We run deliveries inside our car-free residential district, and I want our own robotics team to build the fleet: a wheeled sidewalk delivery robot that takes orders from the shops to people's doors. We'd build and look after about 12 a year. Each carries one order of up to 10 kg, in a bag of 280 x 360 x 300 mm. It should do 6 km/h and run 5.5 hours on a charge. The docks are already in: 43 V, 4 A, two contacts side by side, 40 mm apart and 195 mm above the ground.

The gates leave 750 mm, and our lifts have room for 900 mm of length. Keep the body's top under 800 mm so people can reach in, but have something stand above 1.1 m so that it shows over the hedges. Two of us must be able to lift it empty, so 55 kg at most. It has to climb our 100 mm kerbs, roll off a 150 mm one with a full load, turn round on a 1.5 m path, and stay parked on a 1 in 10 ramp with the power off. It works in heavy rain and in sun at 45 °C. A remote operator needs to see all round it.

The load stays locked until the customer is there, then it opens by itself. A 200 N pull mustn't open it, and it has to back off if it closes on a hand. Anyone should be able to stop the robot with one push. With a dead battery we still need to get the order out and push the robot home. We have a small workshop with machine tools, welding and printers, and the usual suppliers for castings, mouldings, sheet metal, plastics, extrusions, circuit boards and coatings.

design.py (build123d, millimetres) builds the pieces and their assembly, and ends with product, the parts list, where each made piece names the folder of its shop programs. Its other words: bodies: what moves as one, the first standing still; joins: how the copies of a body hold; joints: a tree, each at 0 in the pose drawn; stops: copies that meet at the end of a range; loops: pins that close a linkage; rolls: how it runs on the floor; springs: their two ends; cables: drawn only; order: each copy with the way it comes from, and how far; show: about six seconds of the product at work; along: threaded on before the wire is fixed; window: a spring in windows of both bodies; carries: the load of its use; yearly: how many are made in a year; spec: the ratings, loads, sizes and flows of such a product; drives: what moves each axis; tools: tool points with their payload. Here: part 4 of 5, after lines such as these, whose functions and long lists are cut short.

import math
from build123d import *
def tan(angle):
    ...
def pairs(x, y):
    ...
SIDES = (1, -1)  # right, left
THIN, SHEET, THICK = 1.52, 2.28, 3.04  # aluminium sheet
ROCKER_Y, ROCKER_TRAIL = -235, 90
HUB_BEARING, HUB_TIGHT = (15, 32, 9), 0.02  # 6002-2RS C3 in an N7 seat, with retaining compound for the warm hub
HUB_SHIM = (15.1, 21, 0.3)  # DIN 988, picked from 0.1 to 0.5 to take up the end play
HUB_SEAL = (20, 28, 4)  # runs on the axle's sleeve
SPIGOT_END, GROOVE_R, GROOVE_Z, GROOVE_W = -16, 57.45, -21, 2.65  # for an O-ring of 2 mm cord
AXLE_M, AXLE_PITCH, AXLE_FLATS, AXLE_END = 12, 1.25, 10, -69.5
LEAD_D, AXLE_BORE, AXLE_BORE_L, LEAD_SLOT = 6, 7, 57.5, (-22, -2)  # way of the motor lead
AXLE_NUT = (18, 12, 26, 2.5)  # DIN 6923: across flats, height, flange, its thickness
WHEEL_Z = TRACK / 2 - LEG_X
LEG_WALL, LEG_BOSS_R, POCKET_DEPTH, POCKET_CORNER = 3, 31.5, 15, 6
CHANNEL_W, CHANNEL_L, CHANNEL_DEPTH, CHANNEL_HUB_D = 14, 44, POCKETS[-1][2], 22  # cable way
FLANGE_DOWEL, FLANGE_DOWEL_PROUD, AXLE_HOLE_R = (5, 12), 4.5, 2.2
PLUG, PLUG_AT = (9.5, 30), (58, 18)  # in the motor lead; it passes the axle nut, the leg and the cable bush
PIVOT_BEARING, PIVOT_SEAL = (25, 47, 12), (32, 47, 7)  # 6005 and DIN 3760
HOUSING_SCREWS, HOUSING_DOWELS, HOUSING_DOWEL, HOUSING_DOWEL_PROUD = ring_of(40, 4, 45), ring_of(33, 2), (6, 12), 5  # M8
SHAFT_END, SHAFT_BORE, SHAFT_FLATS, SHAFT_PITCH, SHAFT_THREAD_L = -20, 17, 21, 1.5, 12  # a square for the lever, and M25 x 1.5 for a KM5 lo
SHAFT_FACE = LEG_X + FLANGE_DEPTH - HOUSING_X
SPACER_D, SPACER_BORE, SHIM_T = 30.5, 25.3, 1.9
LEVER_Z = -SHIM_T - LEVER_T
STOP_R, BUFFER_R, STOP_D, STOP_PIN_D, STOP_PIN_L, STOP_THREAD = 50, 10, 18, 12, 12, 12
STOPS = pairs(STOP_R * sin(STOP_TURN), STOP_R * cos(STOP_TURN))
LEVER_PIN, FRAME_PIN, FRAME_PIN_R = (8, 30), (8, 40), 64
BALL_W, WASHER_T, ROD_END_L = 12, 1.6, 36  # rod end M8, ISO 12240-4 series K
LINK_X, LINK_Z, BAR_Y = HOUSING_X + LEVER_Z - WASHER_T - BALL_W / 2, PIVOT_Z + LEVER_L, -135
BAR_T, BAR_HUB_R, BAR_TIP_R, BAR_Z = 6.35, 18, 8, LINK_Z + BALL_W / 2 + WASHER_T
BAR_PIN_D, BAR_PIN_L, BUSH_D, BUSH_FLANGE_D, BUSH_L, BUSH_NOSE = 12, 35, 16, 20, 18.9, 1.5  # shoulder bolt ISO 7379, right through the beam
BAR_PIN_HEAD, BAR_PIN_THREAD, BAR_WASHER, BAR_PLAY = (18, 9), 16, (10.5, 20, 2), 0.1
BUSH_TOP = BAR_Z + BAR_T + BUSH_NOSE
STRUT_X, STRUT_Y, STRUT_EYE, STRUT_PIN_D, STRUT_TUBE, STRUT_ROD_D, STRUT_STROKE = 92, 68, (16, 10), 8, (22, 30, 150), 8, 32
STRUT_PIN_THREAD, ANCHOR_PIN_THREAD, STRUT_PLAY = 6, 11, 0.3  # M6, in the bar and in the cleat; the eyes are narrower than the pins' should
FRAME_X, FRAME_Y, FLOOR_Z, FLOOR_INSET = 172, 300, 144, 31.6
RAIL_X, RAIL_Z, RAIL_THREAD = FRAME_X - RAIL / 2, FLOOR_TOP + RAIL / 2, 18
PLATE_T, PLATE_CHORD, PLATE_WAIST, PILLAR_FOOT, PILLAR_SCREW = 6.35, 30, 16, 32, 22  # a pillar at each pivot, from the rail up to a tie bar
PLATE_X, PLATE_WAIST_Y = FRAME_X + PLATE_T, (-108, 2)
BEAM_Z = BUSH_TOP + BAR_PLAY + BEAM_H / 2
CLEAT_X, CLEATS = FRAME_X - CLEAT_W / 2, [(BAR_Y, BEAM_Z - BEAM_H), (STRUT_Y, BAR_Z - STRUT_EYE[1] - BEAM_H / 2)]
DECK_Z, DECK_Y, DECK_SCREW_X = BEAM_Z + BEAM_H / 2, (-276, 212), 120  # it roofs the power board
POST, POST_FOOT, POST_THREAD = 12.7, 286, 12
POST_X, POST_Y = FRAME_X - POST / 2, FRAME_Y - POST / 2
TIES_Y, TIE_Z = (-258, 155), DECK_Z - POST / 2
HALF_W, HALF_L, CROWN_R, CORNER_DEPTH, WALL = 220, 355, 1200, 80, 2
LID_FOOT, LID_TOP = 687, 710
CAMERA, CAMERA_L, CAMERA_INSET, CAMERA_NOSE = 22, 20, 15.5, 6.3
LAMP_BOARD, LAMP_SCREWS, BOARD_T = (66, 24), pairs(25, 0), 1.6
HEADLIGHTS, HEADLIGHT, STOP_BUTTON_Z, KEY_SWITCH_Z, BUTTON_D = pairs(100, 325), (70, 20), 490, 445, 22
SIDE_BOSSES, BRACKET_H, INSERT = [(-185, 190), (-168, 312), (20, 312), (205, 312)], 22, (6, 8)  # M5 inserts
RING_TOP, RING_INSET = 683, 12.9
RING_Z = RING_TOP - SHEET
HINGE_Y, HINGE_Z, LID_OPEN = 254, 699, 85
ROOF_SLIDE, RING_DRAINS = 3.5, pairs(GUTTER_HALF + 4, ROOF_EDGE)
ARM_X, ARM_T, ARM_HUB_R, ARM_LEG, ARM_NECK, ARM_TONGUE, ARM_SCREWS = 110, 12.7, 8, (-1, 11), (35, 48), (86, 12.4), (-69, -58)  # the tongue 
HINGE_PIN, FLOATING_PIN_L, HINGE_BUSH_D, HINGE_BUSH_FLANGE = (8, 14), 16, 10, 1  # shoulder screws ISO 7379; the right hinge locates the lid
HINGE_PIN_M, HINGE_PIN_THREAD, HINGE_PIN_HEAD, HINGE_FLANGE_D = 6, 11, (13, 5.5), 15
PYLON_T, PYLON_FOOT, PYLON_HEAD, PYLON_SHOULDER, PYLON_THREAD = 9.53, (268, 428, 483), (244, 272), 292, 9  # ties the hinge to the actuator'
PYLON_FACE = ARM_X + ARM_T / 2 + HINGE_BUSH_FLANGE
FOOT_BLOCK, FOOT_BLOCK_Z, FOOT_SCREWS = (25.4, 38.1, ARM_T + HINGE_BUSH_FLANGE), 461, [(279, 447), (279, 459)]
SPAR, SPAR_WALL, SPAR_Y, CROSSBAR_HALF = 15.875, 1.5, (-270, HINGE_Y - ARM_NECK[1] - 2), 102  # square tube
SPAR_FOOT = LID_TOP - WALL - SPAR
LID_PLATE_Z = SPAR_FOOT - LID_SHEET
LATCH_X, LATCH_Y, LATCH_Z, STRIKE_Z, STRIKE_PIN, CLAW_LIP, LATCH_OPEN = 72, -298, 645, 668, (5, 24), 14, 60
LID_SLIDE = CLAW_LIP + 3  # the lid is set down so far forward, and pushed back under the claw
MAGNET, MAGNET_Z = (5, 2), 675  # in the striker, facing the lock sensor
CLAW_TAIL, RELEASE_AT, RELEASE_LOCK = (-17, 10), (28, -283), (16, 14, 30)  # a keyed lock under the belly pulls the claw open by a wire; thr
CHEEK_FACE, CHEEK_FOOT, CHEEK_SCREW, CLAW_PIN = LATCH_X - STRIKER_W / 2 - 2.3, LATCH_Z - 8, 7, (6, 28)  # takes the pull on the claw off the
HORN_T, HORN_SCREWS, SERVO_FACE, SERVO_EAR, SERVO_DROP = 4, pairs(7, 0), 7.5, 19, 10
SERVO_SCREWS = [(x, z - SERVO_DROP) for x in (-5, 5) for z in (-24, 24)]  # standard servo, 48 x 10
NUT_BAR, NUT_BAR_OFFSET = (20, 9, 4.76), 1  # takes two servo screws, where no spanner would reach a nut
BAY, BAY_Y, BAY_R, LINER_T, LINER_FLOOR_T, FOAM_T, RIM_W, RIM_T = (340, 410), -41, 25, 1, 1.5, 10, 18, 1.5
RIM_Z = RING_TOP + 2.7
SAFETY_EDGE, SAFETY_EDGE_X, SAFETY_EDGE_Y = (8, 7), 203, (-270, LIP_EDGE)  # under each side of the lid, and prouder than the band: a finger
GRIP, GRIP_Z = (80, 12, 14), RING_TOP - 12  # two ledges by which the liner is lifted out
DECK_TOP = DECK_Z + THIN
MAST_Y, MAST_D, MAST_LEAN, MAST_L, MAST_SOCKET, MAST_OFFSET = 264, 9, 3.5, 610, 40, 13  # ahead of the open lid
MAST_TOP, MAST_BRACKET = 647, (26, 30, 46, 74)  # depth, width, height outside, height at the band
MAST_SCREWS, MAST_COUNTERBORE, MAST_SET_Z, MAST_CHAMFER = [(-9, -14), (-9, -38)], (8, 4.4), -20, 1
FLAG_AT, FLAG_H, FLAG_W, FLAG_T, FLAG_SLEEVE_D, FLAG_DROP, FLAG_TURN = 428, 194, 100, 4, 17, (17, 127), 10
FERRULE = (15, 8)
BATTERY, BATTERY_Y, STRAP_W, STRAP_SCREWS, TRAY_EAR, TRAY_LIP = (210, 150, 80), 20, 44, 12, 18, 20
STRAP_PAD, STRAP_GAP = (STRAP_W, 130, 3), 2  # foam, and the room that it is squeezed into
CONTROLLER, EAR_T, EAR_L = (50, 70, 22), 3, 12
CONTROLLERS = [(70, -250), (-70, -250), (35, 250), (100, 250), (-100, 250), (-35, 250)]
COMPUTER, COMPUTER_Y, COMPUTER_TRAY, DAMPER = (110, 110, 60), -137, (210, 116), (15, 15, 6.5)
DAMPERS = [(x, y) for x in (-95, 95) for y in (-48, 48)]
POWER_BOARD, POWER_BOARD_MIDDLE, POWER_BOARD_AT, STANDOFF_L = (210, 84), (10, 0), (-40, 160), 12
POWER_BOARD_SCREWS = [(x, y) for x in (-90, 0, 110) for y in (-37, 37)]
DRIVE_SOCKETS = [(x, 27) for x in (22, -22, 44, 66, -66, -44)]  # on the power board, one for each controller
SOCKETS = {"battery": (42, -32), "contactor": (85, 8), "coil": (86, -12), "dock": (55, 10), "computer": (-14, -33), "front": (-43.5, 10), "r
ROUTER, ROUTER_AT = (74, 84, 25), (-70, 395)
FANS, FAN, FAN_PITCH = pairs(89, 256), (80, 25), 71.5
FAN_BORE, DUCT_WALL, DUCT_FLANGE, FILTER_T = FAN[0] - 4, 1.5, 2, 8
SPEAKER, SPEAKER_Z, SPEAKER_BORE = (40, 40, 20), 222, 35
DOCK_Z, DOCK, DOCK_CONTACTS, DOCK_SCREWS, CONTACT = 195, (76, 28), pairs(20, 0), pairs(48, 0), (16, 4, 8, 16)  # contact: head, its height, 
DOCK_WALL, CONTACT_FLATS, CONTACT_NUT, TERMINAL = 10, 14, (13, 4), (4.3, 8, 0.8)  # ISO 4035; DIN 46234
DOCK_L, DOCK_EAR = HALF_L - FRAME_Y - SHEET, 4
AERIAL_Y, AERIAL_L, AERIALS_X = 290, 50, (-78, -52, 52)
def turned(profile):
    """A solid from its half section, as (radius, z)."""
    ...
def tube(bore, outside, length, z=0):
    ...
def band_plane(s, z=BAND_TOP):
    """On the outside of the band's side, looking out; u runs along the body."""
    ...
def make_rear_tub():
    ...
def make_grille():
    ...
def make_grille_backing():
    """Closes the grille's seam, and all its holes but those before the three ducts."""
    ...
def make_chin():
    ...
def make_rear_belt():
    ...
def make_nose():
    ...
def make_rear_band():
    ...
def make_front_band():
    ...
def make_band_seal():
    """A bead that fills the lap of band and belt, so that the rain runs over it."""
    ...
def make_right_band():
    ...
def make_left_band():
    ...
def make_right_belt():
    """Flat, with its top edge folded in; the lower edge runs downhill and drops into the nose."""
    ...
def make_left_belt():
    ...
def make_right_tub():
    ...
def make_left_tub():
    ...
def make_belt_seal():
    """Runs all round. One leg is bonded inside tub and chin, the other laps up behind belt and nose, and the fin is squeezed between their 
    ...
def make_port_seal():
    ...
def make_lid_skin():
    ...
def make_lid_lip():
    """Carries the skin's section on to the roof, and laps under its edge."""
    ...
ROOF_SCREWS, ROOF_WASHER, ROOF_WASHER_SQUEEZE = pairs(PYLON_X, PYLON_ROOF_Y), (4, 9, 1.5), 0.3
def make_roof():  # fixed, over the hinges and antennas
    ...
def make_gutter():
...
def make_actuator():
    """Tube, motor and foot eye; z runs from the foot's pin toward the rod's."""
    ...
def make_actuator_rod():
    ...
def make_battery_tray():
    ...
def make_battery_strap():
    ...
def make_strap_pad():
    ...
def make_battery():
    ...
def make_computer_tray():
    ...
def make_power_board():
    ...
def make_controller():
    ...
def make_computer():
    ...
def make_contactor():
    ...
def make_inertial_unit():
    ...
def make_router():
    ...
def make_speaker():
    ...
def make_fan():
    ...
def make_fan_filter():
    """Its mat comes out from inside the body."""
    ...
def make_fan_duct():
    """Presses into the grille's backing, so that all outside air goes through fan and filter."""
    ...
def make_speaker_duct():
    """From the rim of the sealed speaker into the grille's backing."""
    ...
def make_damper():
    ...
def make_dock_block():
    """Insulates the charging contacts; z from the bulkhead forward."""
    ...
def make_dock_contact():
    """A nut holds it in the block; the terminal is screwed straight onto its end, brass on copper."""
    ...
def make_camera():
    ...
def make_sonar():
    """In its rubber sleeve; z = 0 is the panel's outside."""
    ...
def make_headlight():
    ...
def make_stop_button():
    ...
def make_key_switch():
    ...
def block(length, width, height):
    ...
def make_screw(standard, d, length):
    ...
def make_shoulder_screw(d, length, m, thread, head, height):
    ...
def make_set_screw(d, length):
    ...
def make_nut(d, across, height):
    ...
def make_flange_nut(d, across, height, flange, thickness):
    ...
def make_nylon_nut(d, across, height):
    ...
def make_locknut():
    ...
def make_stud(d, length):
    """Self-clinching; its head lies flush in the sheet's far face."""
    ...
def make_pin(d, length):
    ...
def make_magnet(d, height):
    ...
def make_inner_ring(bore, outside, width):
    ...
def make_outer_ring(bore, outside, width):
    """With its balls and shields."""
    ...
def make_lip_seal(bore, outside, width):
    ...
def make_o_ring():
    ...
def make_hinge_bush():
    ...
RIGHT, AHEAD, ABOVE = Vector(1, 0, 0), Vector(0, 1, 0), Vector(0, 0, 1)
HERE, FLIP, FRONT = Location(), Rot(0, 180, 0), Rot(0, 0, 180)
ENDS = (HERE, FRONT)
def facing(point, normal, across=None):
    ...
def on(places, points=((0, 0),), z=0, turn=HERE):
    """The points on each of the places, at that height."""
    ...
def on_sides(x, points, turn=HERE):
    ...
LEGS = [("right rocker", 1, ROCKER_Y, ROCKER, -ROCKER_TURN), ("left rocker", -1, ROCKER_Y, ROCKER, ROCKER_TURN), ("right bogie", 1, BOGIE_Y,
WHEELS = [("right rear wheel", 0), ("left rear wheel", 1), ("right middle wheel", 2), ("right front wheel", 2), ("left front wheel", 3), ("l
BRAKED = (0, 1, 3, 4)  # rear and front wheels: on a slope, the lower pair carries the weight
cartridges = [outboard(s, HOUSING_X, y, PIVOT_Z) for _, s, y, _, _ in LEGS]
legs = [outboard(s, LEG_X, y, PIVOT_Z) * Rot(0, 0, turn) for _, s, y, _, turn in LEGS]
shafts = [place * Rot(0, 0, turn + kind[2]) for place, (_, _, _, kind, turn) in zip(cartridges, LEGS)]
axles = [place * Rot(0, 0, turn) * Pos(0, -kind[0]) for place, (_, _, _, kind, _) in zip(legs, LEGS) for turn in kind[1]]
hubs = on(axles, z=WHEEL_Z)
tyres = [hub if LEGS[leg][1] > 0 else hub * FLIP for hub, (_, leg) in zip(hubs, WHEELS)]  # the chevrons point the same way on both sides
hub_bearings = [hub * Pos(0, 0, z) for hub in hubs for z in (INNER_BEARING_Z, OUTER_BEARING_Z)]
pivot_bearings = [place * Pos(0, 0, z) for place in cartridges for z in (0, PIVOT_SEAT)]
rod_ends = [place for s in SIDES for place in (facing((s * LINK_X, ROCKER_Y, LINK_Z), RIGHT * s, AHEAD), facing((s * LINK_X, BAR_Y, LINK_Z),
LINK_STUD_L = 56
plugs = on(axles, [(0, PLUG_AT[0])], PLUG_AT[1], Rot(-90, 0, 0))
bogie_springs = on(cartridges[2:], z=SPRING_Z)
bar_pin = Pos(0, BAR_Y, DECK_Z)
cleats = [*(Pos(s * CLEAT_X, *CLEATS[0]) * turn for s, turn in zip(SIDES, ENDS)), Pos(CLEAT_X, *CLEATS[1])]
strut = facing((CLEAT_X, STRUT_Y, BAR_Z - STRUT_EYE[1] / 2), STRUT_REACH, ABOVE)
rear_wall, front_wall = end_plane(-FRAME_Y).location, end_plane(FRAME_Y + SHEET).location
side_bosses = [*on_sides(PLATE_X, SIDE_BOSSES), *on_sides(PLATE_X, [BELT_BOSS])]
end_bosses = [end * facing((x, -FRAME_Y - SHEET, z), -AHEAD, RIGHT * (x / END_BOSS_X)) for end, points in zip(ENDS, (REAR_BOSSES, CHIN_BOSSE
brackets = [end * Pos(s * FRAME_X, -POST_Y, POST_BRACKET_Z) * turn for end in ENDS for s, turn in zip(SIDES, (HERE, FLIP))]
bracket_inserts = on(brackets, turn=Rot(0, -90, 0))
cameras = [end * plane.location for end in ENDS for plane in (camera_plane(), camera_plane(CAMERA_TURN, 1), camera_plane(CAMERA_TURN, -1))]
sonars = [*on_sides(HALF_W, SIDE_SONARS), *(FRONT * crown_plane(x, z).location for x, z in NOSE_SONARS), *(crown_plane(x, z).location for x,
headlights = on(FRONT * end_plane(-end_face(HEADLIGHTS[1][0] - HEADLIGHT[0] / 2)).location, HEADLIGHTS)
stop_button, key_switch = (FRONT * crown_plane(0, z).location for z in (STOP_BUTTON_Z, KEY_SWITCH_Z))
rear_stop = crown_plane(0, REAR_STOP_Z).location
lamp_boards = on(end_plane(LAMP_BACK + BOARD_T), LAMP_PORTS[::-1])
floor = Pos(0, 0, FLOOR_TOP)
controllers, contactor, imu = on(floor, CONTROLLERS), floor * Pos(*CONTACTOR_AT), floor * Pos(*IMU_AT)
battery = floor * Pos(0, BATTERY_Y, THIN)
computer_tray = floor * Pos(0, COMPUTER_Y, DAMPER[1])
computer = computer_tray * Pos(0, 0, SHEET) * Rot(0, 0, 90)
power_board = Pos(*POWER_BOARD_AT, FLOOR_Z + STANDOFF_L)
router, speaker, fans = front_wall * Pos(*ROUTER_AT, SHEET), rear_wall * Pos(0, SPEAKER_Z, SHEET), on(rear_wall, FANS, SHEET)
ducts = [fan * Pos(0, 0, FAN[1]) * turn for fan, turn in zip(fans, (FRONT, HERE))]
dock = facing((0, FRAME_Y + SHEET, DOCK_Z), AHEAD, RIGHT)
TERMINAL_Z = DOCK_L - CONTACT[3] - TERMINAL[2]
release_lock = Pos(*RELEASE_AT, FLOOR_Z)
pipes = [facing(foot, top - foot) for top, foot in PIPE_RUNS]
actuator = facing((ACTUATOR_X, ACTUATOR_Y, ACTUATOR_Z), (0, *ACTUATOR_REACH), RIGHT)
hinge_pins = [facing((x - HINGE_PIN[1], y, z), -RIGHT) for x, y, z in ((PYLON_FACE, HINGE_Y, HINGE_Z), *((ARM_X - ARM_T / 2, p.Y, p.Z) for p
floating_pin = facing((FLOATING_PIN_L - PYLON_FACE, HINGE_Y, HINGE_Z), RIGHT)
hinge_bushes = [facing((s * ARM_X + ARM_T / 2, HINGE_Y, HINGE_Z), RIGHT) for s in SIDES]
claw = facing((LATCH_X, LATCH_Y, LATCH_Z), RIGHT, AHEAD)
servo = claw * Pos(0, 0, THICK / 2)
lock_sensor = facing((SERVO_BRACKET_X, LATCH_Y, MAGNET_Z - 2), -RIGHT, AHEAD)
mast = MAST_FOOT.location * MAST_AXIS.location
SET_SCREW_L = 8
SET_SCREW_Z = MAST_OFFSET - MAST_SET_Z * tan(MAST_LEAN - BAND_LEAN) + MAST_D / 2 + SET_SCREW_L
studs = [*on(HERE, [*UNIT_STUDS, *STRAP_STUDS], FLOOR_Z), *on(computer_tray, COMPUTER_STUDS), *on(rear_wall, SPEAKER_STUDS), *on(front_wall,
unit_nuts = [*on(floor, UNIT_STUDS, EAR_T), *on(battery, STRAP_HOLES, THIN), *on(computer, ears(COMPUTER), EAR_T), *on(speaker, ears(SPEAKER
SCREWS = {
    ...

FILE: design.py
    "Bracket screw": ("ISO7380-2", 5, 20, on(bracket_inserts, z=POST)),
    "Ring screw": ("ISO7380", 6, 12, on(HERE, RING_POST_SCREWS, RING_TOP)),
    "Carrier screw": ("TAPPING", 4.2, 13, on(HERE, RING_CARRIER_SCREWS, RING_TOP)),
    "Hanger screw": ("ISO7380", 4, 12, on(HERE, RING_BRACKET_SCREWS, RING_TOP)),
    "Cheek screw": ("ISO7380", 4, 10, on(HERE, RING_CHEEK_SCREWS, RING_TOP)),
    "Pylon screw": ("ISO7380", 4, 10, [*on(front_wall, PYLON_WALL_SCREWS, 0, FLIP), *on(HERE, RING_PYLON_SCREWS, RING_TOP)]),
    "Foot screw": ("ISO4762", 5, 20, on(Plane.YZ, FOOT_SCREWS, PYLON_FACE + PYLON_T)),
    "Roof screw": ("ISO7380", 4, 10, on(HERE, ROOF_SCREWS, LID_TOP + ROOF_WASHER[2] - ROOF_WASHER_SQUEEZE)),
    "Arm screw": ("ISO7380", 4, 12, on(HERE, LID_ARM_SCREWS, SPAR_FOOT, FLIP)),
    "Striker screw": ("ISO7380", 4, 10, on(HERE, LID_STRIKER_SCREWS, SPAR_FOOT + SPAR_WALL)),
    "Servo screw": ("ISO7380", 3, 10, on(servo, SERVO_SCREWS, SERVO_EAR - 2.5, FLIP)),
    "Claw screw": ("ISO7380", 3, 6, on(claw, HORN_SCREWS, -THICK / 2, FLIP)),
    "Stay screw": ("ISO4762", 4, 16, on(Plane.YZ, PYLON_STAY_SCREWS, PYLON_FACE, FLIP)),
    "Mast screw": ("ISO4762", 4, 30, on(MAST_FOOT, MAST_SCREWS, MAST_BRACKET[0] - MAST_COUNTERBORE[1])),
    "Lamp screw": ("TAPPING", 2.9, 9.5, on(lamp_boards, LAMP_SCREWS, 0, FLIP)),
    "Tray screw": ("ISO7380", 4, 8, on(computer_tray, DAMPERS, SHEET)),
    "Board screw": ("ISO7380", 3, 6, on(power_board, POWER_BOARD_SCREWS, BOARD_T)),
    "Fan screw": ("ISO4762", 4, 45, on(rear_wall, FAN_HOLES, SHEET + FAN[1] + DUCT_FLANGE)),
    "Terminal screw": ("ISO4762", 4, 8, on(dock, DOCK_CONTACTS, TERMINAL_Z, FLIP)),
}


def copies(piece, places):
    return [place * piece for place in places]


def screws(name):
    *size, places = SCREWS[name]
    return copies(make_screw(*size), places)


if __name__ == "__main__":
    assembly = Compound(children=[
        make_rear_tub(),  # Rear tub-1
        make_grille(),  # Grille-1
        make_grille_backing(),  # Grille backing-1
        make_right_tub(),  # Right tub-1
        make_left_tub(),  # Left tub-1
        FRONT * make_chin(),  # Chin-1
        make_rear_belt(),  # Rear belt-1
        make_right_belt(),  # Right belt-1
        make_left_belt(),  # Left belt-1
        FRONT * make_nose(),  # Nose-1
        make_rear_band(),  # Rear band-1
        band_plane(1) * make_right_band(),  # Right band-1
        band_plane(-1) * make_left_band(),  # Left band-1
        FRONT * make_front_band(),  # Front band-1
        make_band_seal(),  # Band seal-1
        make_belt_seal(),  # Belt seal-1
        *copies(make_port_seal(), on(cartridges, z=HOUSING_FACE + PLATE_T)),  # Port seal
        make_lid_skin(),  # Lid skin-1
        make_lid_lip(),  # Lid lip-1
        make_roof(),  # Roof-1
        *copies(tube(*ROOF_WASHER), on(HERE, ROOF_SCREWS, LID_TOP - ROOF_WASHER_SQUEEZE)),  # Roof washer
        make_gutter(),  # Gutter-1
        *copies(make_side_boss(), side_bosses),  # Side boss
        *copies(make_end_boss(), end_bosses),  # End boss
        *copies(make_corner_bracket(), brackets),  # Corner bracket
        *copies(tube(5, *INSERT, -INSERT[1]), [*on([*side_bosses[:8], *end_bosses, *side_bosses[8:]], turn=FLIP), *bracket_inserts]),  # Insert
        *copies(make_end_carrier(), ENDS),  # End carrier
        *copies(make_right_carrier(), ENDS),  # Right carrier
        *copies(make_left_carrier(), ENDS),  # Left carrier
        make_right_lens(),  # Right lens-1
        make_left_lens(),  # Left lens-1
        *copies(make_lamp_board(), lamp_boards),  # Lamp board
        MAST_FOOT * make_mast_bracket(),  # Mast bracket-1
        STAY * make_mast_stay(),  # Mast stay-1
        mast * Pos(0, 0, -MAST_SOCKET) * make_mast(),  # Mast-1
        mast * Pos(0, 0, FLAG_AT - FERRULE[1]) * make_ferrule(),  # Ferrule-1
        mast * Pos(0, 0, FLAG_AT) * Rot(0, 0, FLAG_TURN) * make_flag(),  # Flag-1
        MAST_FOOT * Pos(0, MAST_SET_Z, SET_SCREW_Z) * make_set_screw(4, SET_SCREW_L),  # Set screw-1
        *copies(make_tyre(), tyres),  # Tyre
        *copies(make_hub_shell(), hubs),  # Hub shell
        *copies(make_hub_cover(), hubs),  # Hub cover
        *copies(make_axle(), hubs),  # Axle
        *copies(make_axle_sleeve(), hubs),  # Axle sleeve
        *copies(make_stator(), hubs),  # Stator
        *copies(make_rotor(), hubs),  # Rotor
        *copies(make_hall_board(), hubs),  # Hall board
        *copies(make_encoder_head(), hubs),  # Encoder head
        *copies(make_encoder_ring(), hubs),  # Encoder ring
        *copies(make_brake_body(), [hubs[k] for k in BRAKED]),  # Brake body
        *copies(make_brake_disc(), [hubs[k] for k in BRAKED]),  # Brake disc
        *copies(make_dog_screw(), on(hubs, turn=DOG_SEAT.location)),  # Dog screw
        *copies(make_inner_ring(*HUB_BEARING), hub_bearings),  # Hub inner ring
        *copies(make_outer_ring(*HUB_BEARING), hub_bearings),  # Hub outer ring
        *copies(tube(*HUB_SHIM, SHIM_SEAT), hubs),  # Hub shim
        *copies(make_lip_seal(*HUB_SEAL), on(hubs, z=SEAL_Z)),  # Hub seal
        *copies(make_o_ring(), on(hubs, z=GROOVE_Z + GROOVE_W / 2)),  # O-ring
        *copies(make_flange_nut(AXLE_M, *AXLE_NUT), on(axles, z=POCKET_DEPTH, turn=FLIP)),  # Axle nut
        *copies(tube(LEAD_D, AXLE_BORE, LEAD_SLOT[0] - AXLE_END - 2, AXLE_END), hubs),  # Axle grommet
        *copies(make_pin(*PLUG), plugs),  # Motor plug
        *copies(make_rocker(), legs[:2]),  # Rocker
        *copies(make_bogie(), legs[2:]),  # Bogie
        *copies(make_rocker_cover(), axles[:2]),  # Rocker cover
        *copies(make_bogie_cover(), axles[2:]),  # Bogie cover
        *copies(make_pivot_housing(), cartridges),  # Pivot housing
        *copies(make_pivot_shaft(), shafts),  # Pivot shaft
        *copies(make_inner_ring(*PIVOT_BEARING), pivot_bearings),  # Pivot inner ring
        *copies(make_outer_ring(*PIVOT_BEARING), pivot_bearings),  # Pivot outer ring
        *copies(make_lip_seal(*PIVOT_SEAL), on(cartridges, z=SHAFT_SHOULDER)),  # Pivot seal
        *copies(tube(SHAFT_BORE - 1, SHAFT_BORE - 0.1, SHAFT_FACE - SHAFT_END, SHAFT_END), shafts),  # Cable bush
        *copies(make_pivot_spacer(), on(cartridges, z=PIVOT_BEARING[2])),  # Pivot spacer
        *copies(make_pivot_shim(), on(cartridges, z=-SHIM_T)),  # Pivot shim
        *copies(make_crank(), [cartridges[0] * Pos(0, 0, LEVER_Z), cartridges[1] * Pos(0, 0, -SHIM_T) * FLIP]),  # Crank
        *copies(make_stop_lever(), on(cartridges[2:], z=LEVER_Z)),  # Stop lever
        *copies(make_pin(*LEVER_PIN), on(cartridges[2:], [(0, STOP_R)], LEVER_Z)),  # Lever pin
        *copies(make_pin(*FRAME_PIN), on_sides(PLATE_X, [PLATE_SPRING_PIN], FLIP)),  # Frame pin
        *copies(make_bogie_spring(), bogie_springs),  # Bogie spring
        *copies(make_locknut(), on(shafts, z=LEVER_Z, turn=FLIP)),  # Locknut
        *copies(make_pin(*FLANGE_DOWEL), on(shafts, FLANGE_DOWELS, SHAFT_FACE - FLANGE_DOWEL_PROUD)),  # Flange dowel
        *copies(make_pin(*HOUSING_DOWEL), on(cartridges, HOUSING_DOWELS, HOUSING_FACE + HOUSING_DOWEL_PROUD - HOUSING_DOWEL[1])),  # Housing dowel
        *copies(make_stop_post(), on(cartridges, STOPS, HOUSING_BACK - STOP_L)),  # Stop post
        *copies(tube(STOP_PIN_D + 0.05, 2 * BUFFER_R, STOP_PIN_L), on(cartridges, STOPS, HOUSING_BACK - STOP_L)),  # Buffer
        Pos(0, BAR_Y, BAR_Z) * make_differential_bar(),  # Differential bar-1
        Pos(0, BAR_Y, BUSH_TOP) * FLIP * make_bar_bush(),  # Bar bush-1
        bar_pin * make_shoulder_screw(BAR_PIN_D, BAR_PIN_L, 10, BAR_PIN_THREAD, *BAR_PIN_HEAD),  # Bar pin-1
        bar_pin * Pos(0, 0, -BAR_PIN_L) * FLIP * tube(*BAR_WASHER),  # Bar washer-1
        bar_pin * Pos(0, 0, -BAR_PIN_L - BAR_WASHER[2]) * FLIP * make_nylon_nut(10, 16, 11.4),  # Bar nut-1
        strut * make_strut(),  # Strut-1
        strut * make_strut_rod(),  # Strut rod-1
        Pos(STRUT_X, BAR_Y, BAR_Z - STRUT_EYE[1]) * FLIP * make_shoulder_screw(STRUT_PIN_D, STRUT_EYE[1], 6, STRUT_PIN_THREAD, 13, 5.5),  # Strut pin-1

        Pos(CLEAT_X, STRUT_Y, BAR_Z) * make_shoulder_screw(STRUT_PIN_D, STRUT_EYE[1], 6, ANCHOR_PIN_THREAD, 13, 5.5),  # Anchor pin-1
        *copies(make_rod_end(), rod_ends),  # Rod end
        *copies(make_rod_end_ball(), rod_ends),  # Rod end ball
        *copies(tube(8.4, 16, WASHER_T), on(rod_ends, z=BALL_W / 2)),  # Ball washer
        *copies(make_nut(8, 13, 4), [place * Pos(ROD_END_L, 0) * Rot(0, 90, 0) for place in rod_ends]),  # Jam nut
        *copies(turned([(0, 0), (4, 0), (4, -LINK_STUD_L), (0, -LINK_STUD_L)]), [facing((s * LINK_X, (ROCKER_Y + BAR_Y + LINK_STUD_L) / 2, LINK_Z), AHEAD) for s in SIDES]),  # Link stud
        Pos(0, 0, FLOOR_Z) * make_floor(),  # Floor-1
        *copies(make_rail(), [facing((s * RAIL_X, 0, RAIL_Z), AHEAD, RIGHT) for s in SIDES]),  # Rail
        *copies(make_slot_nut(), [*on(floor, FLOOR_SCREWS, 0, FLIP), *on_sides(FRAME_X, PLATE_RAIL_SCREWS, Rot(0, 0, 90))]),  # Slot nut
        *copies(make_side_plate(), [Plane.YZ.offset(x) for x in (FRAME_X, -PLATE_X)]),  # Side plate
        Pos(0, BAR_Y, BEAM_Z) * make_cross_beam(),  # Cross beam-1
        *copies(make_cleat(), cleats),  # Cleat
        *copies(make_tie_bar(), [Pos(0, y, TIE_Z) for y in TIES_Y]),  # Tie bar
        *copies(make_post(), [Pos(s * POST_X, t * POST_Y) for s in SIDES for t in SIDES]),  # Post
        rear_wall * make_rear_bulkhead(),  # Rear bulkhead-1
        front_wall * make_front_bulkhead(),  # Front bulkhead-1
        Pos(0, 0, DECK_Z) * make_deck(),  # Deck-1
        Pos(0, 0, RING_Z) * make_top_ring(),  # Top ring-1
        Pos(0, 0, RING_TOP) * make_hatch_dam(),  # Hatch dam-1
        Pos(0, 0, RING_TOP) * make_striker_dam(),  # Striker dam-1
        Pos(0, 0, RING_TOP) * make_rim_seal(),  # Rim seal-1
        *copies(make_safety_edge(), on(HERE, pairs(SAFETY_EDGE_X, 0), RING_TOP)),  # Safety edge
        *copies(make_drain_pipe(), pipes),  # Drain pipe
        Pos(0, 0, LINER_FOOT) * make_liner_wall(),  # Liner wall-1
        Pos(0, 0, DECK_TOP + FOAM_T) * make_liner_floor(),  # Liner floor-1
        Pos(0, 0, RIM_Z) * make_liner_rim(),  # Liner rim-1
        Pos(0, 0, DECK_TOP) * make_liner_jacket(),  # Liner jacket-1
        Pos(0, 0, DECK_TOP) * make_liner_pad(),  # Liner pad-1
        *copies(make_liner_grip(), [Pos(-s * BAY[0] / 2, BAY_Y, GRIP_Z) * turn for s, turn in zip(SIDES, ENDS)]),  # Liner grip
        Pos(0, 0, RIM_Z + RIM_T) * make_gasket(),  # Gasket-1
        Pos(0, 0, LID_PLATE_Z) * make_lid_plate(),  # Lid plate-1
        Pos(0, 0, SPAR_FOOT) * make_lid_core(),  # Lid core-1
        *copies(make_lid_spar(), on(HERE, pairs(ARM_X, 0), SPAR_FOOT + SPAR / 2)),  # Lid spar
        Pos(0, LATCH_Y, SPAR_FOOT + SPAR / 2) * Rot(0, 0, -90) * make_lid_crossbar(),  # Lid crossbar-1
        *copies(make_hinge_arm(), [facing((s * ARM_X, HINGE_Y, HINGE_Z), RIGHT, AHEAD) for s in SIDES]),  # Hinge arm
        *copies(make_hinge_bush(), hinge_bushes),  # Hinge bush
        *copies(make_hinge_pylon(), [Plane.YZ.offset(x) for x in (PYLON_FACE, -PYLON_FACE - PYLON_T)]),  # Hinge pylon
        Plane.YZ.offset(PYLON_FACE - FOOT_BLOCK[2]) * make_foot_block(),  # Foot block-1
        *copies(make_shoulder_screw(*HINGE_PIN, HINGE_PIN_M, HINGE_PIN_THREAD, *HINGE_PIN_HEAD), hinge_pins),  # Hinge pin
        floating_pin * make_shoulder_screw(HINGE_PIN[0], FLOATING_PIN_L, HINGE_PIN_M, HINGE_PIN_THREAD, *HINGE_PIN_HEAD),  # Floating pin-1
        actuator * make_actuator(),  # Actuator-1
        actuator * make_actuator_rod(),  # Actuator rod-1
        Pos(LATCH_X, LATCH_Y) * make_striker(),  # Striker-1
        facing((LATCH_X - STRIKE_PIN[1] / 2, LATCH_Y, STRIKE_Z), RIGHT) * make_pin(*STRIKE_PIN),  # Striker pin-1
        Pos(LATCH_X, LATCH_Y) * MAGNET_SEAT.location * FLIP * make_magnet(*MAGNET),  # Magnet-1
        claw * make_claw(),  # Claw-1
        Pos(*CHEEK_AT) * make_latch_cheek(),  # Latch cheek-1
        servo * Pos(0, 0, -0.3) * FLIP * make_pin(*CLAW_PIN),  # Claw pin-1
        servo * make_servo(),  # Servo-1
        servo * make_servo_horn(),  # Servo horn-1
        Pos(SERVO_BRACKET_X, LATCH_Y) * make_servo_bracket(),  # Servo bracket-1
        *copies(make_nut_bar(), [servo * Pos(0, z + s * NUT_BAR_OFFSET, SERVO_EAR + SHEET) * Rot(0, 0, 90 - 90 * s) for (_, z), s in zip(SERVO_SCREWS, (-1, 1))]),  # Nut bar
        *copies(make_nylon_nut(4, 7, 5), on(HERE, RING_BRACKET_SCREWS, RING_Z - SHEET, FLIP)),  # Hanger nut
        lock_sensor * block(14, 8, 5),  # Lock sensor-1
        release_lock * make_release_lock(),  # Release lock-1
        release_lock * Pos(0, 0, SHEET) * make_nut(RELEASE_LOCK[0], 19, 4),  # Release nut-1
        battery * make_battery(),  # Battery-1
        battery * make_battery_strap(),  # Battery strap-1
        battery * Pos(0, 0, BATTERY[2] + STRAP_GAP - STRAP_PAD[2]) * make_strap_pad(),  # Strap pad-1
        floor * Pos(0, BATTERY_Y) * make_battery_tray(),  # Battery tray-1
        *copies(make_controller(), controllers),  # Controller
        computer * make_computer(),  # Computer-1
        computer_tray * make_computer_tray(),  # Computer tray-1
        *copies(make_damper(), on(floor, DAMPER_STUDS)),  # Damper
        *copies(make_stud(4, 8), on(HERE, DAMPER_STUDS, FLOOR_Z)),  # Damper stud
        *copies(make_stud(4, 12), studs),  # Unit stud
        *copies(make_nylon_nut(4, 7, 5), unit_nuts),  # Unit nut
        power_board * make_power_board(),  # Power board-1
        *copies(tube(3, STANDOFF_D, STANDOFF_L), on(HERE, STANDOFFS, FLOOR_Z)),  # Standoff
        contactor * make_contactor(),  # Contactor-1
        imu * make_inertial_unit(),  # Inertial unit-1
        router * make_router(),  # Router-1
        speaker * make_speaker(),  # Speaker-1
        speaker * Pos(0, 0, SPEAKER[2]) * make_speaker_duct(),  # Speaker duct-1
        *copies(make_fan(), fans),  # Fan
        *copies(make_fan_duct(), ducts),  # Fan duct
        *copies(make_fan_filter(), on(rear_wall, FANS, -FILTER_T)),  # Fan filter
        *copies(make_nylon_nut(4, 7, 5), on(rear_wall, FAN_HOLES, -FILTER_T, FLIP)),  # Fan nut
        dock * make_dock_block(),  # Dock block-1
        *copies(make_dock_contact(), on(dock, DOCK_CONTACTS, DOCK_L)),  # Dock contact
        *copies(make_nut(CONTACT[2], *CONTACT_NUT), on(dock, DOCK_CONTACTS, DOCK_L - DOCK_WALL, FLIP)),  # Contact nut
        *copies(tube(*TERMINAL), on(dock, DOCK_CONTACTS, TERMINAL_Z)),  # Ring terminal
        *copies(make_camera(), cameras),  # Camera
        *copies(make_sonar(), sonars),  # Ultrasonic sensor
        *copies(make_headlight(), headlights),  # Headlight
        *copies(make_stop_button(), [stop_button, rear_stop]),  # Stop button
        key_switch * make_key_switch(),  # Key switch-1
        *copies(make_nut(BUTTON_D, 27, 5), on([stop_button, key_switch, rear_stop], z=-WALL - 0.1, turn=FLIP)),  # Button nut
        Pos(0, AERIAL_Y, RING_TOP) * block(AERIAL_L, AERIAL_L, 14),  # Satellite antenna-1
        *copies(block(14, AERIAL_L, 10), [Pos(x, AERIAL_Y, RING_TOP) for x in AERIALS_X]),  # Radio antenna
        Pos(0, BAY_Y, DECK_TOP) * block(120, 120, 0.8),  # Cargo mat-1
        *screws("Cover screw"),  # Cover screw
        *screws("Cap screw"),  # Cap screw
        *screws("Flange screw"),  # Flange screw
        *screws("Housing screw"),  # Housing screw
        *screws("Stop screw"),  # Stop screw
        *screws("Crank screw"),  # Crank screw
        *screws("Bar screw"),  # Bar screw
        *screws("Floor screw"),  # Floor screw
        *screws("Rail screw"),  # Rail screw
        *screws("Post screw"),  # Post screw
        *screws("Cleat screw"),  # Cleat screw
        *screws("Tie screw"),  # Tie screw
        *screws("Beam screw"),  # Beam screw
        *screws("Rail end screw"),  # Rail end screw
        *screws("Bulkhead screw"),  # Bulkhead screw
        *screws("Deck screw"),  # Deck screw
        *screws("Side boss screw"),  # Side boss screw
        *screws("End boss screw"),  # End boss screw
        *screws("Bracket screw"),  # Bracket screw
        *screws("Ring screw"),  # Ring screw
        *screws("Carrier screw"),  # Carrier screw
        *screws("Hanger screw"),  # Hanger screw
        *screws("Cheek screw"),  # Cheek screw
        *screws("Pylon screw"),  # Pylon screw
        *screws("Foot screw"),  # Foot screw
        *screws("Roof screw"),  # Roof screw
        *screws("Arm screw"),  # Arm screw
        *screws("Striker screw"),  # Striker screw
        *screws("Servo screw"),  # Servo screw
        *screws("Claw screw"),  # Claw screw
        *screws("Stay screw"),  # Stay screw
        *screws("Mast screw"),  # Mast screw
        *screws("Lamp screw"),  # Lamp screw
        *screws("Tray screw"),  # Tray screw
        *screws("Board screw"),  # Board screw
        *screws("Fan screw"),  # Fan screw
        *screws("Terminal screw"),  # Terminal screw
    ])


# ================================================================ names of copies
def some(name, *numbers):
    return [f"{name}-{n}" for n in numbers]


def nth(k, *names, each=1):
    """The copies that belong to wheel, leg or link number k."""
    return [copy for name in names for copy in some(name, *range(k * each + 1, (k + 1) * each + 1))]


def one(*names):
    return nth(0, *names)


def all_of(name, count=None):
    return nth(0, name, each=count or len(SCREWS[name][3]))


def leg_of(k):
    return f"Rocker-{k + 1}" if k < 2 else f"Bogie-{k - 1}"


def lever_of(k):
    return f"Crank-{k + 1}" if k < 2 else f"Stop lever-{k - 1}"


def cover_of(k):
    return f"Rocker cover-{k + 1}" if k < 2 else f"Bogie cover-{k - 1}"


def wheels_of(k):
    return [w for w, (_, leg) in enumerate(WHEELS) if leg == k]


def braked(k, name):
    return nth(BRAKED.index(k), name) if k in BRAKED else []


def turning_with_wheel(k):
    return [*nth(k, "Hub shell", "Tyre", "Hub cover", "Rotor", "Encoder ring", "Hub seal", "O-ring", "Dog screw"), *nth(k, "Hub outer ring", each=2), *nth(k, "Cover screw", each=6), *braked(k, "Brake disc")]


def swinging_with_leg(k):
    shaft = [leg_of(k), lever_of(k), *nth(k, "Pivot shaft", "Pivot spacer", "Pivot shim", "Locknut", "Flange dowel", "Cable bush"), *nth(k, "Pivot inner ring", each=2), *nth(k, "Flange screw", each=4)]
    motors = [copy for w in wheels_of(k) for copy in (cover_of(w), *nth(w, "Axle", "Axle sleeve", "Axle nut", "Axle grommet", "Motor plug", "Hub shim", "Stator", "Hall board", "Encoder head"), *nth(w, "Hub inner ring", "Cap screw", each=2), *braked(w, "Brake body"))]
    return [*shaft, *motors, *([*nth(2 * k, "Rod end ball", "Ball washer"), *nth(k, "Crank screw")] if k < 2 else nth(k - 2, "Lever pin"))]


# ================================================================ how the pieces are joined
def joined(how, first, others):
    return [[first, other, how] for other in others]


def paired(how, firsts, seconds):
    return [[a, b, how] for a, b in zip(firsts, seconds)]


BELT_CORNERS = [("Rear belt", "Right belt"), ("Rear belt", "Left belt"), ("Nose", "Left belt"), ("Nose", "Right belt")]
BAND_CORNERS = {"Right carrier-1": ("Rear band", "Right band"), "Left carrier-1": ("Rear band", "Left band"), "Right carrier-2": ("Front band", "Left band"), "Left carrier-2": ("Front band", "Right band")}
TUB_BOSSES = {"Right tub-1": (nth(0, "Side boss", each=4), RIGHT), "Left tub-1": (nth(1, "Side boss", each=4), -RIGHT), "Rear tub-1": (nth(0, "End boss", each=4), -AHEAD), "Chin-1": (nth(1, "End boss", each=4), AHEAD)}
BELT_BOSSES = some("Side boss", 9, 10)
ON_RING = [*one("Satellite antenna", "Hatch dam", "Striker dam", "Rim seal"), *all_of("Radio antenna", 3), *all_of("Safety edge", 2)]
SONAR_PANELS = {"Right tub-1": (0,), "Left tub-1": (1,), "Nose-1": (2, 3, 4, 5), "Rear tub-1": (6, 7)}

STUDS = {"Floor-1": range(1, 21), "Computer tray-1": (21, 22), "Rear bulkhead-1": (23, 24), "Front bulkhead-1": range(25, 29)}

# Shells, bosses and windows are bonded with polyurethane; rotors, stators and encoders with epoxy; brakes and the bar's pin with retaining compound.
# Bosses and brackets are bonded while screwed to a fixture that copies the frame's holes.
# The upright seams of the shells are taped from inside, and the top ring is sealed to the band; tape and this bead are left out
JOINS = [
    *(join for k in range(6) for join in (
        *joined("glue", f"Axle-{k + 1}", [*nth(k, "Stator", "Axle grommet"), *braked(k, "Brake body")]),
        *joined("press", f"Hub cover-{k + 1}", [*nth(k, "Hub seal"), *nth(2 * k, "Hub outer ring")]),
        *joined("press", f"Hub shell-{k + 1}", [*nth(k, "Tyre"), *nth(2 * k + 1, "Hub outer ring")]),
        *joined("glue", f"Hub shell-{k + 1}", nth(k, "Rotor", "Encoder ring")),
        *joined("glue", f"Stator-{k + 1}", nth(k, "Hall board", "Encoder head")))),
    *(join for k in range(4) for join in (
        *joined("press", f"Pivot housing-{k + 1}", [*nth(k, "Pivot seal"), *nth(k, "Pivot outer ring", "Housing dowel", each=2)]),
        *joined("press", f"Pivot shaft-{k + 1}", nth(k, "Pivot inner ring", each=2)),
        *paired("glue", nth(k, "Pivot shaft", "Pivot housing"), nth(k, "Cable bush", "Port seal")),
        *joined("press", leg_of(k), nth(k, "Flange dowel")))),
    *([f"Hub cover-{k + 1}", f"Dog screw-{k + 1}", "glue"] for k in range(6) if k not in BRAKED),  # a plug, set with thread sealant
    *paired("glue", all_of("Stop post", 8), all_of("Buffer", 8)),
    *joined("press", "Differential bar-1", one("Bar bush")),
    *joined("glue", "Cross beam-1", one("Bar pin")),
    *paired("press", [*all_of("Stop lever", 2), *all_of("Side plate", 2)], [*all_of("Lever pin", 2), *all_of("Frame pin", 2)]),
    *joined("press", "Floor-1", [*all_of("Standoff", 6), *all_of("Damper stud", 4)]),
    *(join for sheet, numbers in STUDS.items() for join in joined("press", sheet, some("Unit stud", *numbers))),
    *paired("press", [*all_of("Side boss", 8), *all_of("End boss", 8), *BELT_BOSSES, *all_of("Corner bracket", 4)], all_of("Insert", 22)),
    *paired("glue", one("Right belt", "Left belt"), BELT_BOSSES),
    *(join for panel, (bosses, _) in TUB_BOSSES.items() for join in joined("glue", panel, bosses)),
    *(join for k, panels in enumerate(BELT_CORNERS) for join in joined("glue", f"Corner bracket-{k + 1}", one(*panels))),
    *(join for carrier, panels in BAND_CORNERS.items() for join in joined("glue", carrier, one(*panels))),
    *paired("glue", all_of("End carrier", 2), one("Rear band", "Front band")),
    *paired("glue", [copy for k in range(2) for copy in nth(k, "End carrier", "Right carrier", "Left carrier")], all_of("Camera", 6)),
    *([panel, f"Ultrasonic sensor-{k + 1}", "glue"] for panel, numbers in SONAR_PANELS.items() for k in numbers),
    *joined("glue", "Rear tub-1", one("Right lens", "Left lens")),
    *joined("glue", "Grille-1", all_of("End boss", 4)),
    *joined("glue", "Grille backing-1", one("Grille", "Rear tub")),
    *joined("glue", "Speaker-1", one("Speaker duct")),
    *joined("glue", "Belt seal-1", one("Rear tub", "Right tub", "Left tub", "Chin")),
    *joined("glue", "Nose-1", all_of("Headlight", 2)),
    *joined("glue", "Band seal-1", one("Rear belt", "Right belt", "Left belt", "Nose", "Rear band", "Right band", "Left band", "Front band")),
    *joined("glue", "Top ring-1", [*ON_RING, *all_of("Drain pipe", 2)]),
    *joined("glue", "Liner wall-1", [*one("Liner floor", "Liner rim", "Liner jacket"), *all_of("Liner grip", 2)]),
    *joined("glue", "Lid skin-1", one("Lid lip")),
    *paired("glue", one("Liner floor", "Liner rim", "Deck", "Servo bracket", "Striker", "Roof", "Battery strap"), one("Liner pad", "Gasket", "Cargo mat", "Lock sensor", "Magnet", "Gutter", "Strap pad")),
    *paired("rests", one("Liner pad", "Liner rim"), one("Deck", "Rim seal")),
    *(join for sheet in one("Lid plate", "Lid skin") for join in joined("glue", sheet, [*one("Lid core", "Lid crossbar"), *all_of("Lid spar", 2)])),
    *paired("press", [*all_of("Hinge arm", 2), *one("Striker", "Latch cheek")], [*all_of("Hinge bush", 2), *one("Striker pin", "Claw pin")]),
    *joined("glue", "Mast-1", one("Ferrule", "Flag")),
]


# ================================================================ order of assembly
def put(names, way=None, travel=40):
    step = {"put": [names] if isinstance(names, str) else names}
    return step if way is None else {**step, "from": list(way), "travel": travel}


def via(names, *moves):
    """Put in along several straight moves, given from its place outward."""
    return {**put(names), "path": [list(move) for move in moves]}


def in_turn(names, way, travel=40):
    return [put(name, way, travel) for name in names]


def group(name, steps, way, travel):
    return [{"group": name, "steps": steps}, put("@" + name, way, travel)]


def axis_of(place):
    return Plane(place).z_dir


def motor_steps(k, out):
    """The hub motor is built on its axle. Each bearing is pressed home by its outer ring, and then slides onto its journal."""
    inner, outer = (nth(2 * k + n, "Hub inner ring", "Hub outer ring") for n in range(2))
    cover = [put(nth(k, "Hub cover")), put(nth(k, "Hub seal"), out), put(inner, out), put(nth(k, "O-ring"), out, 15)]
    shell = [put(nth(k, "Hub shell")), put(outer, -out, 60), *in_turn(nth(k, "Encoder ring", "Rotor", "Tyre"), -out, 70)]
    brake = [put([*braked(k, "Brake body"), *braked(k, "Brake disc")], -out, 70)] if k in BRAKED else []
    return [put(nth(k, "Axle")), put(nth(k, "Axle grommet"), -out, 50), *group(f"stator {k + 1}", [put(nth(k, "Stator")), put(nth(k, "Hall board"), -out), put(nth(k, "Encoder head"), out)], out, 60),
            put(nth(k, "Hub shim"), out, 15), *brake, *group(f"cover {k + 1}", cover, -out, 70), put(nth(k, "Dog screw"), axis_of(hubs[k] * DOG_SEAT.location), 20), put(nth(k, "Axle sleeve"), -out),
            *group(f"shell {k + 1}", shell, out, 70), put(nth(k, "Cover screw", each=6), -out, 20)]


def leg_steps(k):
    """A leg goes on, and comes off, from outside."""
    out = RIGHT * LEGS[k][1]
    steps = [put(leg_of(k)), put(nth(k, "Flange dowel"), -out)]
    for w in wheels_of(k):
        steps += [*group(f"motor {w + 1}", motor_steps(w, out), out, 50), *in_turn([*nth(w, "Axle nut", "Motor plug"), cover_of(w)], -out), put(nth(w, "Cap screw", each=2), -out, 50)]
    return [*group(LEGS[k][0], steps, out, 40), put(nth(k, "Flange screw", each=4), out)]


def cartridge_steps(k):
    """Built whole under the bench press, where each ring can be backed; the shaft carries the spacer."""
    out = RIGHT * LEGS[k][1]
    inner, outer = (nth(2 * k + n, "Pivot inner ring", "Pivot outer ring") for n in range(2))
    lever = [put(lever_of(k), -out)] if k < 2 else [put(nth(k - 2, "Bogie spring"), -out, 50), *group(f"lever {k + 1}", [put(lever_of(k)), put(nth(k - 2, "Lever pin"), out)], -out, 50)]
    steps = [put(nth(k, "Pivot housing")), put(nth(k, "Housing dowel", each=2), out, 20), put(outer, out), put(nth(k, "Pivot seal"), out), put(nth(k, "Pivot shaft"), out, 105), put(nth(k, "Pivot spacer"), -out, 90),
             put(inner, -out), put(nth(k, "Pivot shim"), -out), *lever, put(nth(k, "Locknut"), -out), put(nth(k, "Cable bush"), -out, 125)]
    return [*group(f"cartridge {k + 1}", steps, -out, 70), put(nth(k, "Housing screw", each=4), out),
            *in_turn([nth(k, name, each=2) for name in ("Stop post", "Buffer")], -out), put(nth(k, "Stop screw", each=2), out), put(nth(k, "Port seal"), out, 70)]


def side_steps(k):
    out, numbers = RIGHT * SIDES[k], ((1, 3), (2,))[k]
    rail = [put(nth(k, "Rail")), put([*nth(k, "Slot nut", each=4), *nth(k + 2, "Slot nut", each=4)], AHEAD, 2 * FRAME_Y)]
    return [*group(f"rail {k + 1}", rail, ABOVE, 40), put(nth(k, "Floor screw", each=4), -ABOVE), *group(f"plate {k + 1}", [put(nth(k, "Side plate")), put(nth(k, "Frame pin"), -out)], out, 50),
            put(nth(k, "Rail screw", each=4), out), put(nth(k, "Post", each=2), -out), put(nth(k, "Post screw", each=4), out),
            put(some("Cleat", *numbers), -out), put([copy for n in numbers for copy in nth(n - 1, "Cleat screw", each=2)], out), *cartridge_steps(k), *cartridge_steps(k + 2)]


def studded(sheet, way):
    """A sheet, with its studs pressed in from that side."""
    return [put(sheet), put(some("Unit stud", *STUDS[sheet]), way, 20)]


def sonar_steps(panel):
    return [put(nth(k, "Ultrasonic sensor"), -axis_of(sonars[k]), 15) for k in SONAR_PANELS.get(panel, ())]


def tub_steps(k, panel):
    bosses, out = TUB_BOSSES[panel]
    steps = [put(panel), put(bosses, -out), put(nth(k, "Insert", each=4), -out, 15), *sonar_steps(panel)]
    if panel == "Rear tub-1":
        steps += [put(one("Grille", "Right lens", "Left lens"), out, 50), put(["Grille backing-1", *all_of("Lamp board", 2)], -out), put(all_of("Lamp screw"), -out)]
    return [*group(panel[:-2].lower(), steps, out, 70), via(nth(k % 2, "Side boss screw" if k < 2 else "End boss screw", each=4), -out * (70 if k < 2 else 20), ABOVE * 520)]


def link_steps(k):
    ends = [nth(2 * k + n, "Rod end", "Rod end ball") for n in range(2)]
    steps = [put(nth(k, "Link stud")), *(step for n, way in enumerate((-AHEAD, AHEAD)) for step in (put(nth(2 * k + n, "Jam nut"), way), put(ends[n], way)))]
    return [put(nth(2 * k + 1, "Ball washer"), -ABOVE), *group(f"link {k + 1}", steps, -ABOVE, 30), put(nth(k, "Bar screw"), -ABOVE)]


def both_sides(name, each=1, way=RIGHT, travel=30):
    return [put(nth(k, name, each=each), way * s, travel) for k, s in enumerate(SIDES)]


front_wall_steps = [put("Front bulkhead-1"), put(some("Unit stud", 25, 26), AHEAD, 20), put(some("Unit stud", 27, 28), -AHEAD, 20)]
computer_steps = [*studded("Computer tray-1", -ABOVE), put("Computer-1", ABOVE), put(some("Unit nut", 21, 22), ABOVE, 20)]
dock_steps = [put("Dock block-1"), put(all_of("Dock contact", 2), AHEAD), *in_turn([all_of(name, 2) for name in ("Contact nut", "Ring terminal", "Terminal screw")], -AHEAD, 60)]
differential_steps = [put("Cross beam-1"), put("Bar pin-1", ABOVE, 55), *group("bar", [put("Differential bar-1"), put("Bar bush-1", -ABOVE)], -ABOVE, 45), *in_turn(one("Bar washer", "Bar nut"), -ABOVE),
                      *link_steps(0), *link_steps(1), put(one("Strut", "Strut rod"), -ABOVE), put("Strut pin-1", -ABOVE)]
belt_steps = [put("Rear belt-1"), put(nth(0, "Corner bracket", each=2), AHEAD, 60), put("Right belt-1", RIGHT), put("Left belt-1", -RIGHT), put(nth(1, "Corner bracket", each=2), AHEAD, 60),
              put("Nose-1", AHEAD, 80), *(put(nth(18 + k, "Insert"), axis_of(place), 15) for k, place in enumerate(bracket_inserts)),
              *(step for k, s in enumerate(SIDES) for step in (put(BELT_BOSSES[k], -RIGHT * s), put(nth(16 + k, "Insert"), -RIGHT * s, 15))),
              *sonar_steps("Nose-1"), put(all_of("Headlight", 2), AHEAD), put(one("Stop button", "Key switch"), AHEAD, 50), put(all_of("Button nut", 2), -AHEAD, 50),
              put("Stop button-2", -AHEAD, 50), put("Button nut-3", AHEAD, 50)]
lock_steps = [put("Servo bracket-1"), put(one("Servo", "Servo horn"), -RIGHT), put(all_of("Nut bar", 2), RIGHT), put(all_of("Servo screw"), -RIGHT, 15),
              put(one("Claw", "Lock sensor"), -RIGHT, 15), put(all_of("Claw screw"), -RIGHT, 15)]
head_steps = [put("Top ring-1"), put([*all_of("End carrier", 2), *BAND_CORNERS], -ABOVE), put(all_of("Carrier screw"), ABOVE), *group("lock", lock_steps, -ABOVE, 40), put(all_of("Hanger screw"), ABOVE), put(all_of("Hanger nut", 2), -ABOVE, 8),
              *group("cheek", [put("Latch cheek-1"), put("Claw pin-1", RIGHT)], -RIGHT, 15), put(all_of("Cheek screw"), ABOVE), put(ON_RING, ABOVE),
              put("Rear band-1", -AHEAD), put("Front band-1", AHEAD), put("Right band-1", RIGHT), put("Left band-1", -RIGHT),
              *(put(nth(k, "Camera"), -axis_of(place), 30) for k, place in enumerate(cameras))]
liner_steps = [put("Liner wall-1"), put("Liner floor-1", -ABOVE), put("Liner pad-1", -ABOVE), put("Liner jacket-1", -ABOVE, 380), put("Liner rim-1", ABOVE), put("Gasket-1", ABOVE),
               *both_sides("Liner grip")]
lid_steps = [put("Lid plate-1"), put([*all_of("Lid spar", 2), "Lid crossbar-1"], ABOVE), put("Striker-1", -ABOVE), put(all_of("Striker screw"), ABOVE), put(one("Striker pin", "Magnet"), RIGHT),
             put("Lid core-1", ABOVE), put("Lid skin-1", ABOVE), put("Lid lip-1", AHEAD), put(all_of("Hinge arm", 2), AHEAD, 60), put(all_of("Arm screw"), -ABOVE), put(all_of("Hinge bush", 2), RIGHT, 20)]
mast_steps = [put("Mast-1"), put("Ferrule-1", axis_of(mast), 160), put("Flag-1", axis_of(mast), 160)]

# With no power the key of the release lock opens the claw, and the lid is lifted against the actuator's clutch.
ORDER = [
    *studded("Floor-1", -ABOVE), put([*all_of("Standoff", 6), *all_of("Damper stud", 4)], -ABOVE, 20), put("Power board-1", ABOVE), put(all_of("Board screw"), ABOVE),
    put("Release lock-1", -ABOVE), put("Release nut-1", ABOVE), *side_steps(0), *side_steps(1),
    *group("rear wall", studded("Rear bulkhead-1", AHEAD), -AHEAD, 40), *group("front wall", front_wall_steps, AHEAD, 40),
    *both_sides("Rail end screw", 2, -AHEAD), put(some("Bulkhead screw", 1, 2), -AHEAD), put(some("Bulkhead screw", 3, 4, 5, 6), AHEAD),
    via("Contactor-1", ABOVE * 12, AHEAD * 60, ABOVE * 500), put([*all_of("Controller", 6), *one("Inertial unit", "Battery tray"), *all_of("Damper", 4)], ABOVE, 520), put(all_of("Unit nut", 16), ABOVE, 520),
    put([*all_of("Fan", 2), "Speaker-1"], -AHEAD), put([*all_of("Fan duct", 2), "Speaker duct-1"], -AHEAD), put(all_of("Fan filter", 2), ABOVE, 130), put([*all_of("Fan screw"), *some("Unit nut", 23, 24)], -AHEAD), put(all_of("Fan nut", 4), AHEAD, 15),
    *group("dock", dock_steps, AHEAD, 30), put(some("Unit nut", 27, 28), AHEAD, 20),

    put(all_of("Tie bar", 2), ABOVE), *both_sides("Tie screw", 2), *(step for k, panel in enumerate(TUB_BOSSES) for step in tub_steps(k, panel)),
    *group("computer", computer_steps, ABOVE, 200), put(all_of("Tray screw"), ABOVE, 20),
    put(["Router-1", *all_of("Hinge pylon", 2)], -AHEAD), put(some("Unit nut", 25, 26), -AHEAD), put(all_of("Pylon screw", 4), AHEAD), put("Foot block-1", -RIGHT), put(all_of("Foot screw"), RIGHT),
    *(step for k in range(4) for step in leg_steps(k)),
    put("Battery-1", ABOVE, 200), *group("strap", [put("Battery strap-1"), put("Strap pad-1", -ABOVE, 90)], ABOVE, 200), put(some("Unit nut", 17, 18, 19, 20), ABOVE, 20),
    *group("differential", differential_steps, ABOVE, 80), put([*all_of("Beam screw"), "Anchor pin-1"], ABOVE),
    put(some("Ball washer", 1, 3), ABOVE), *both_sides("Crank screw", way=-RIGHT),
    put("Deck-1", ABOVE), put([*all_of("Deck screw"), "Cargo mat-1"], ABOVE),
    put("Belt seal-1", ABOVE, 420), *group("belt", belt_steps, ABOVE, 420), *(via(nth(k, "Bracket screw"), axis_of(place) * 25, AHEAD * math.copysign(14, place.position.Y), ABOVE * 220) for k, place in enumerate(bracket_inserts)),
    *(via(nth(8 + k, "Side boss screw"), -RIGHT * s * 30, ABOVE * 400) for k, s in enumerate(SIDES)),
    put("Mast stay-1", ABOVE, 80), put(all_of("Stay screw"), -RIGHT, 20), via(one("Actuator", "Actuator rod"), -RIGHT * 15, -AHEAD * 40, ABOVE * 250), via("Hinge pin-2", -RIGHT * 70, ABOVE * 220),
    *group("head", head_steps, ABOVE, 160), put([*all_of("Ring screw"), *some("Pylon screw", 5, 6)], ABOVE), {**put("Band seal-1"), "in_place": "poured"},
    *(put(nth(k, "Drain pipe"), axis_of(place), 560) for k, place in enumerate(pipes)), *group("liner", liner_steps, ABOVE, 380),
    {"group": "lid", "steps": lid_steps}, via("@lid", AHEAD * LID_SLIDE, ABOVE * 90), put("Hinge pin-1", -RIGHT, 30), put("Floating pin-1", RIGHT, 30), via("Hinge pin-3", -RIGHT * 30, AHEAD * 15, ABOVE * 80),
    {"group": "roof", "steps": [put("Roof-1"), put("Gutter-1", -ABOVE)]}, via("@roof", AHEAD * ROOF_SLIDE, ABOVE * 40), put(all_of("Roof washer", 2), ABOVE), put(all_of("Roof screw"), ABOVE),
    put("Mast bracket-1", RIGHT), put(all_of("Mast screw"), MAST_FOOT.z_dir), *group("mast", mast_steps, axis_of(mast), 60), put("Set screw-1", MAST_FOOT.z_dir, 20),
]

# ================================================================ harness
BEND = 3.3  # radius, in diameters


def cable(d, *runs, finish="black rubber"):
    """A cable along straight runs with round corners. A run is a point on the frame, or (body, place, points)."""
    way = []
    for run in runs:
        body, place, points = run if isinstance(run[0], str) else ("frame", HERE, [run])
        way += [(body, (place * Pos(*point)).position) for point in points]
    ahead = [(b - a).normalized() for (_, a), (_, b) in zip(way, way[1:])]
    through = [(*way[0], ahead[0])]
    for (body, point), before, after in zip(way[1:], ahead, ahead[1:]):
        back = BEND * d * tan(before.get_angle(after) / 2)
        through += [(body, point - before * back, before), (body, point + after * back, after)] if back > 0.2 else [(body, point, after)]
    return {"d": d, "finish": finish, "through": [[body, list(point), list(heading)] for body, point, heading in (*through, (*way[-1], ahead[-1]))]}


def at(place, *points):
    return "frame", place, points


def rising(place, x, y, z, level):
    """From a socket straight up to the level of its run."""
    point = (place * Pos(x, y, z)).position
    return tuple(point), (point.X, point.Y, level)


def from_board(socket, level, dx=0, dy=0):
    return rising(power_board, socket[0] + dx, socket[1] + dy, BOARD_T, level)


def to_socket(place, size, x, y, level):
    return rising(place, x, y, size[2] + 5, level)[::-1]


def to_computer(s, y, level):
    return to_socket(computer, COMPUTER, y, -s * 48, level)


# Levels of the runs under the deck, and where they rise behind and before the cargo bay.
LOW, VALVE_RUN, FEEDS, DATA, REAR_LOOM, FRONT_LOOM = 208, 241, 248, 257, 268, 290
REAR_RISER, FRONT_RISER = -288, 250


def motor_tail(k):
    """From the Hall board through axle and cap to the plug in the leg."""
    return cable(LEAD_D, (LEGS[WHEELS[k][1]][0], axles[k], [(0, 25, WHEEL_Z - 7), (0, 0, WHEEL_Z - 7), (0, 0, -15.5), (0, 32, -15.5), (0, PLUG_AT[0] - 14, PLUG_AT[1]), (0, *PLUG_AT)]))


def motor_lead(k):
    """From the plug through leg and pivot shaft to the controller."""
    n = WHEELS[k][1]
    body, s, _, (length, turns, _), _ = LEGS[n]
    bore, start = length - 4.3 * (len(turns) - 1), PLUG_AT[0] + PLUG[1]  # a bogie's two leads lie side by side
    in_leg = [(0, start, PLUG_AT[1]), (0, length - 66, PLUG_AT[1]), (0, length - CHANNEL_L, 29.5), (0, bore, 29.5), (0, bore, 0)]
    exit = (axles[k] * Pos(0, bore, 0)).position
    x, y = CONTROLLERS[k]
    return cable(LEAD_D, (body, axles[k], in_leg), (x - s * 2 if n > 1 else x + s * 10, exit.Y, exit.Z), *to_socket(controllers[k], CONTROLLER, 0, math.copysign(25, y), exit.Z))


def controller_feed(k):
    level, round_battery = (FEEDS, [(-18, 60, FEEDS), (70, -60, FEEDS)] if k == 0 else []) if k < 2 else (LOW, [])
    return cable(5, *from_board(DRIVE_SOCKETS[k], level), *round_battery, *to_socket(controllers[k], CONTROLLER, 0, -math.copysign(25, CONTROLLERS[k][1]), level), finish="orange rubber")


def corner_camera(k, end, s):
    """Down from the camera and round the outside of the post."""
    return at(cameras[k], (0, -CAMERA / 2, 3 - CAMERA_L), (0, -45, 3 - CAMERA_L)), (s * 178, end * 309, 580), (s * 150, end * 309, 565)


def sonar_link(a, b, *between):
    """The bus runs from sensor to sensor; each end is (sensor, side of its body)."""
    (first, u), (second, v) = a, b
    return cable(2.5, at(sonars[first], (u * 9.5, 0, -14), (u * 20, 0, -14)), *between, at(sonars[second], (v * 20, 0, -14), (v * 9.5, 0, -14)))


def rear_loom(d, slot, x, *runs):
    return cable(d, *from_board(SOCKETS["rear"], REAR_LOOM, 3.5 * slot), (x, -150, REAR_LOOM), *runs)


def front_loom(d, slot, *runs):
    return cable(d, *from_board(SOCKETS["front"], FRONT_LOOM, 2 + 3.8 * slot), *runs)


def router_lead(x, row):
    return at(router, (x, row * 34, ROUTER[2] + 5), (x, row * 34, FRAME_Y - FRONT_RISER))
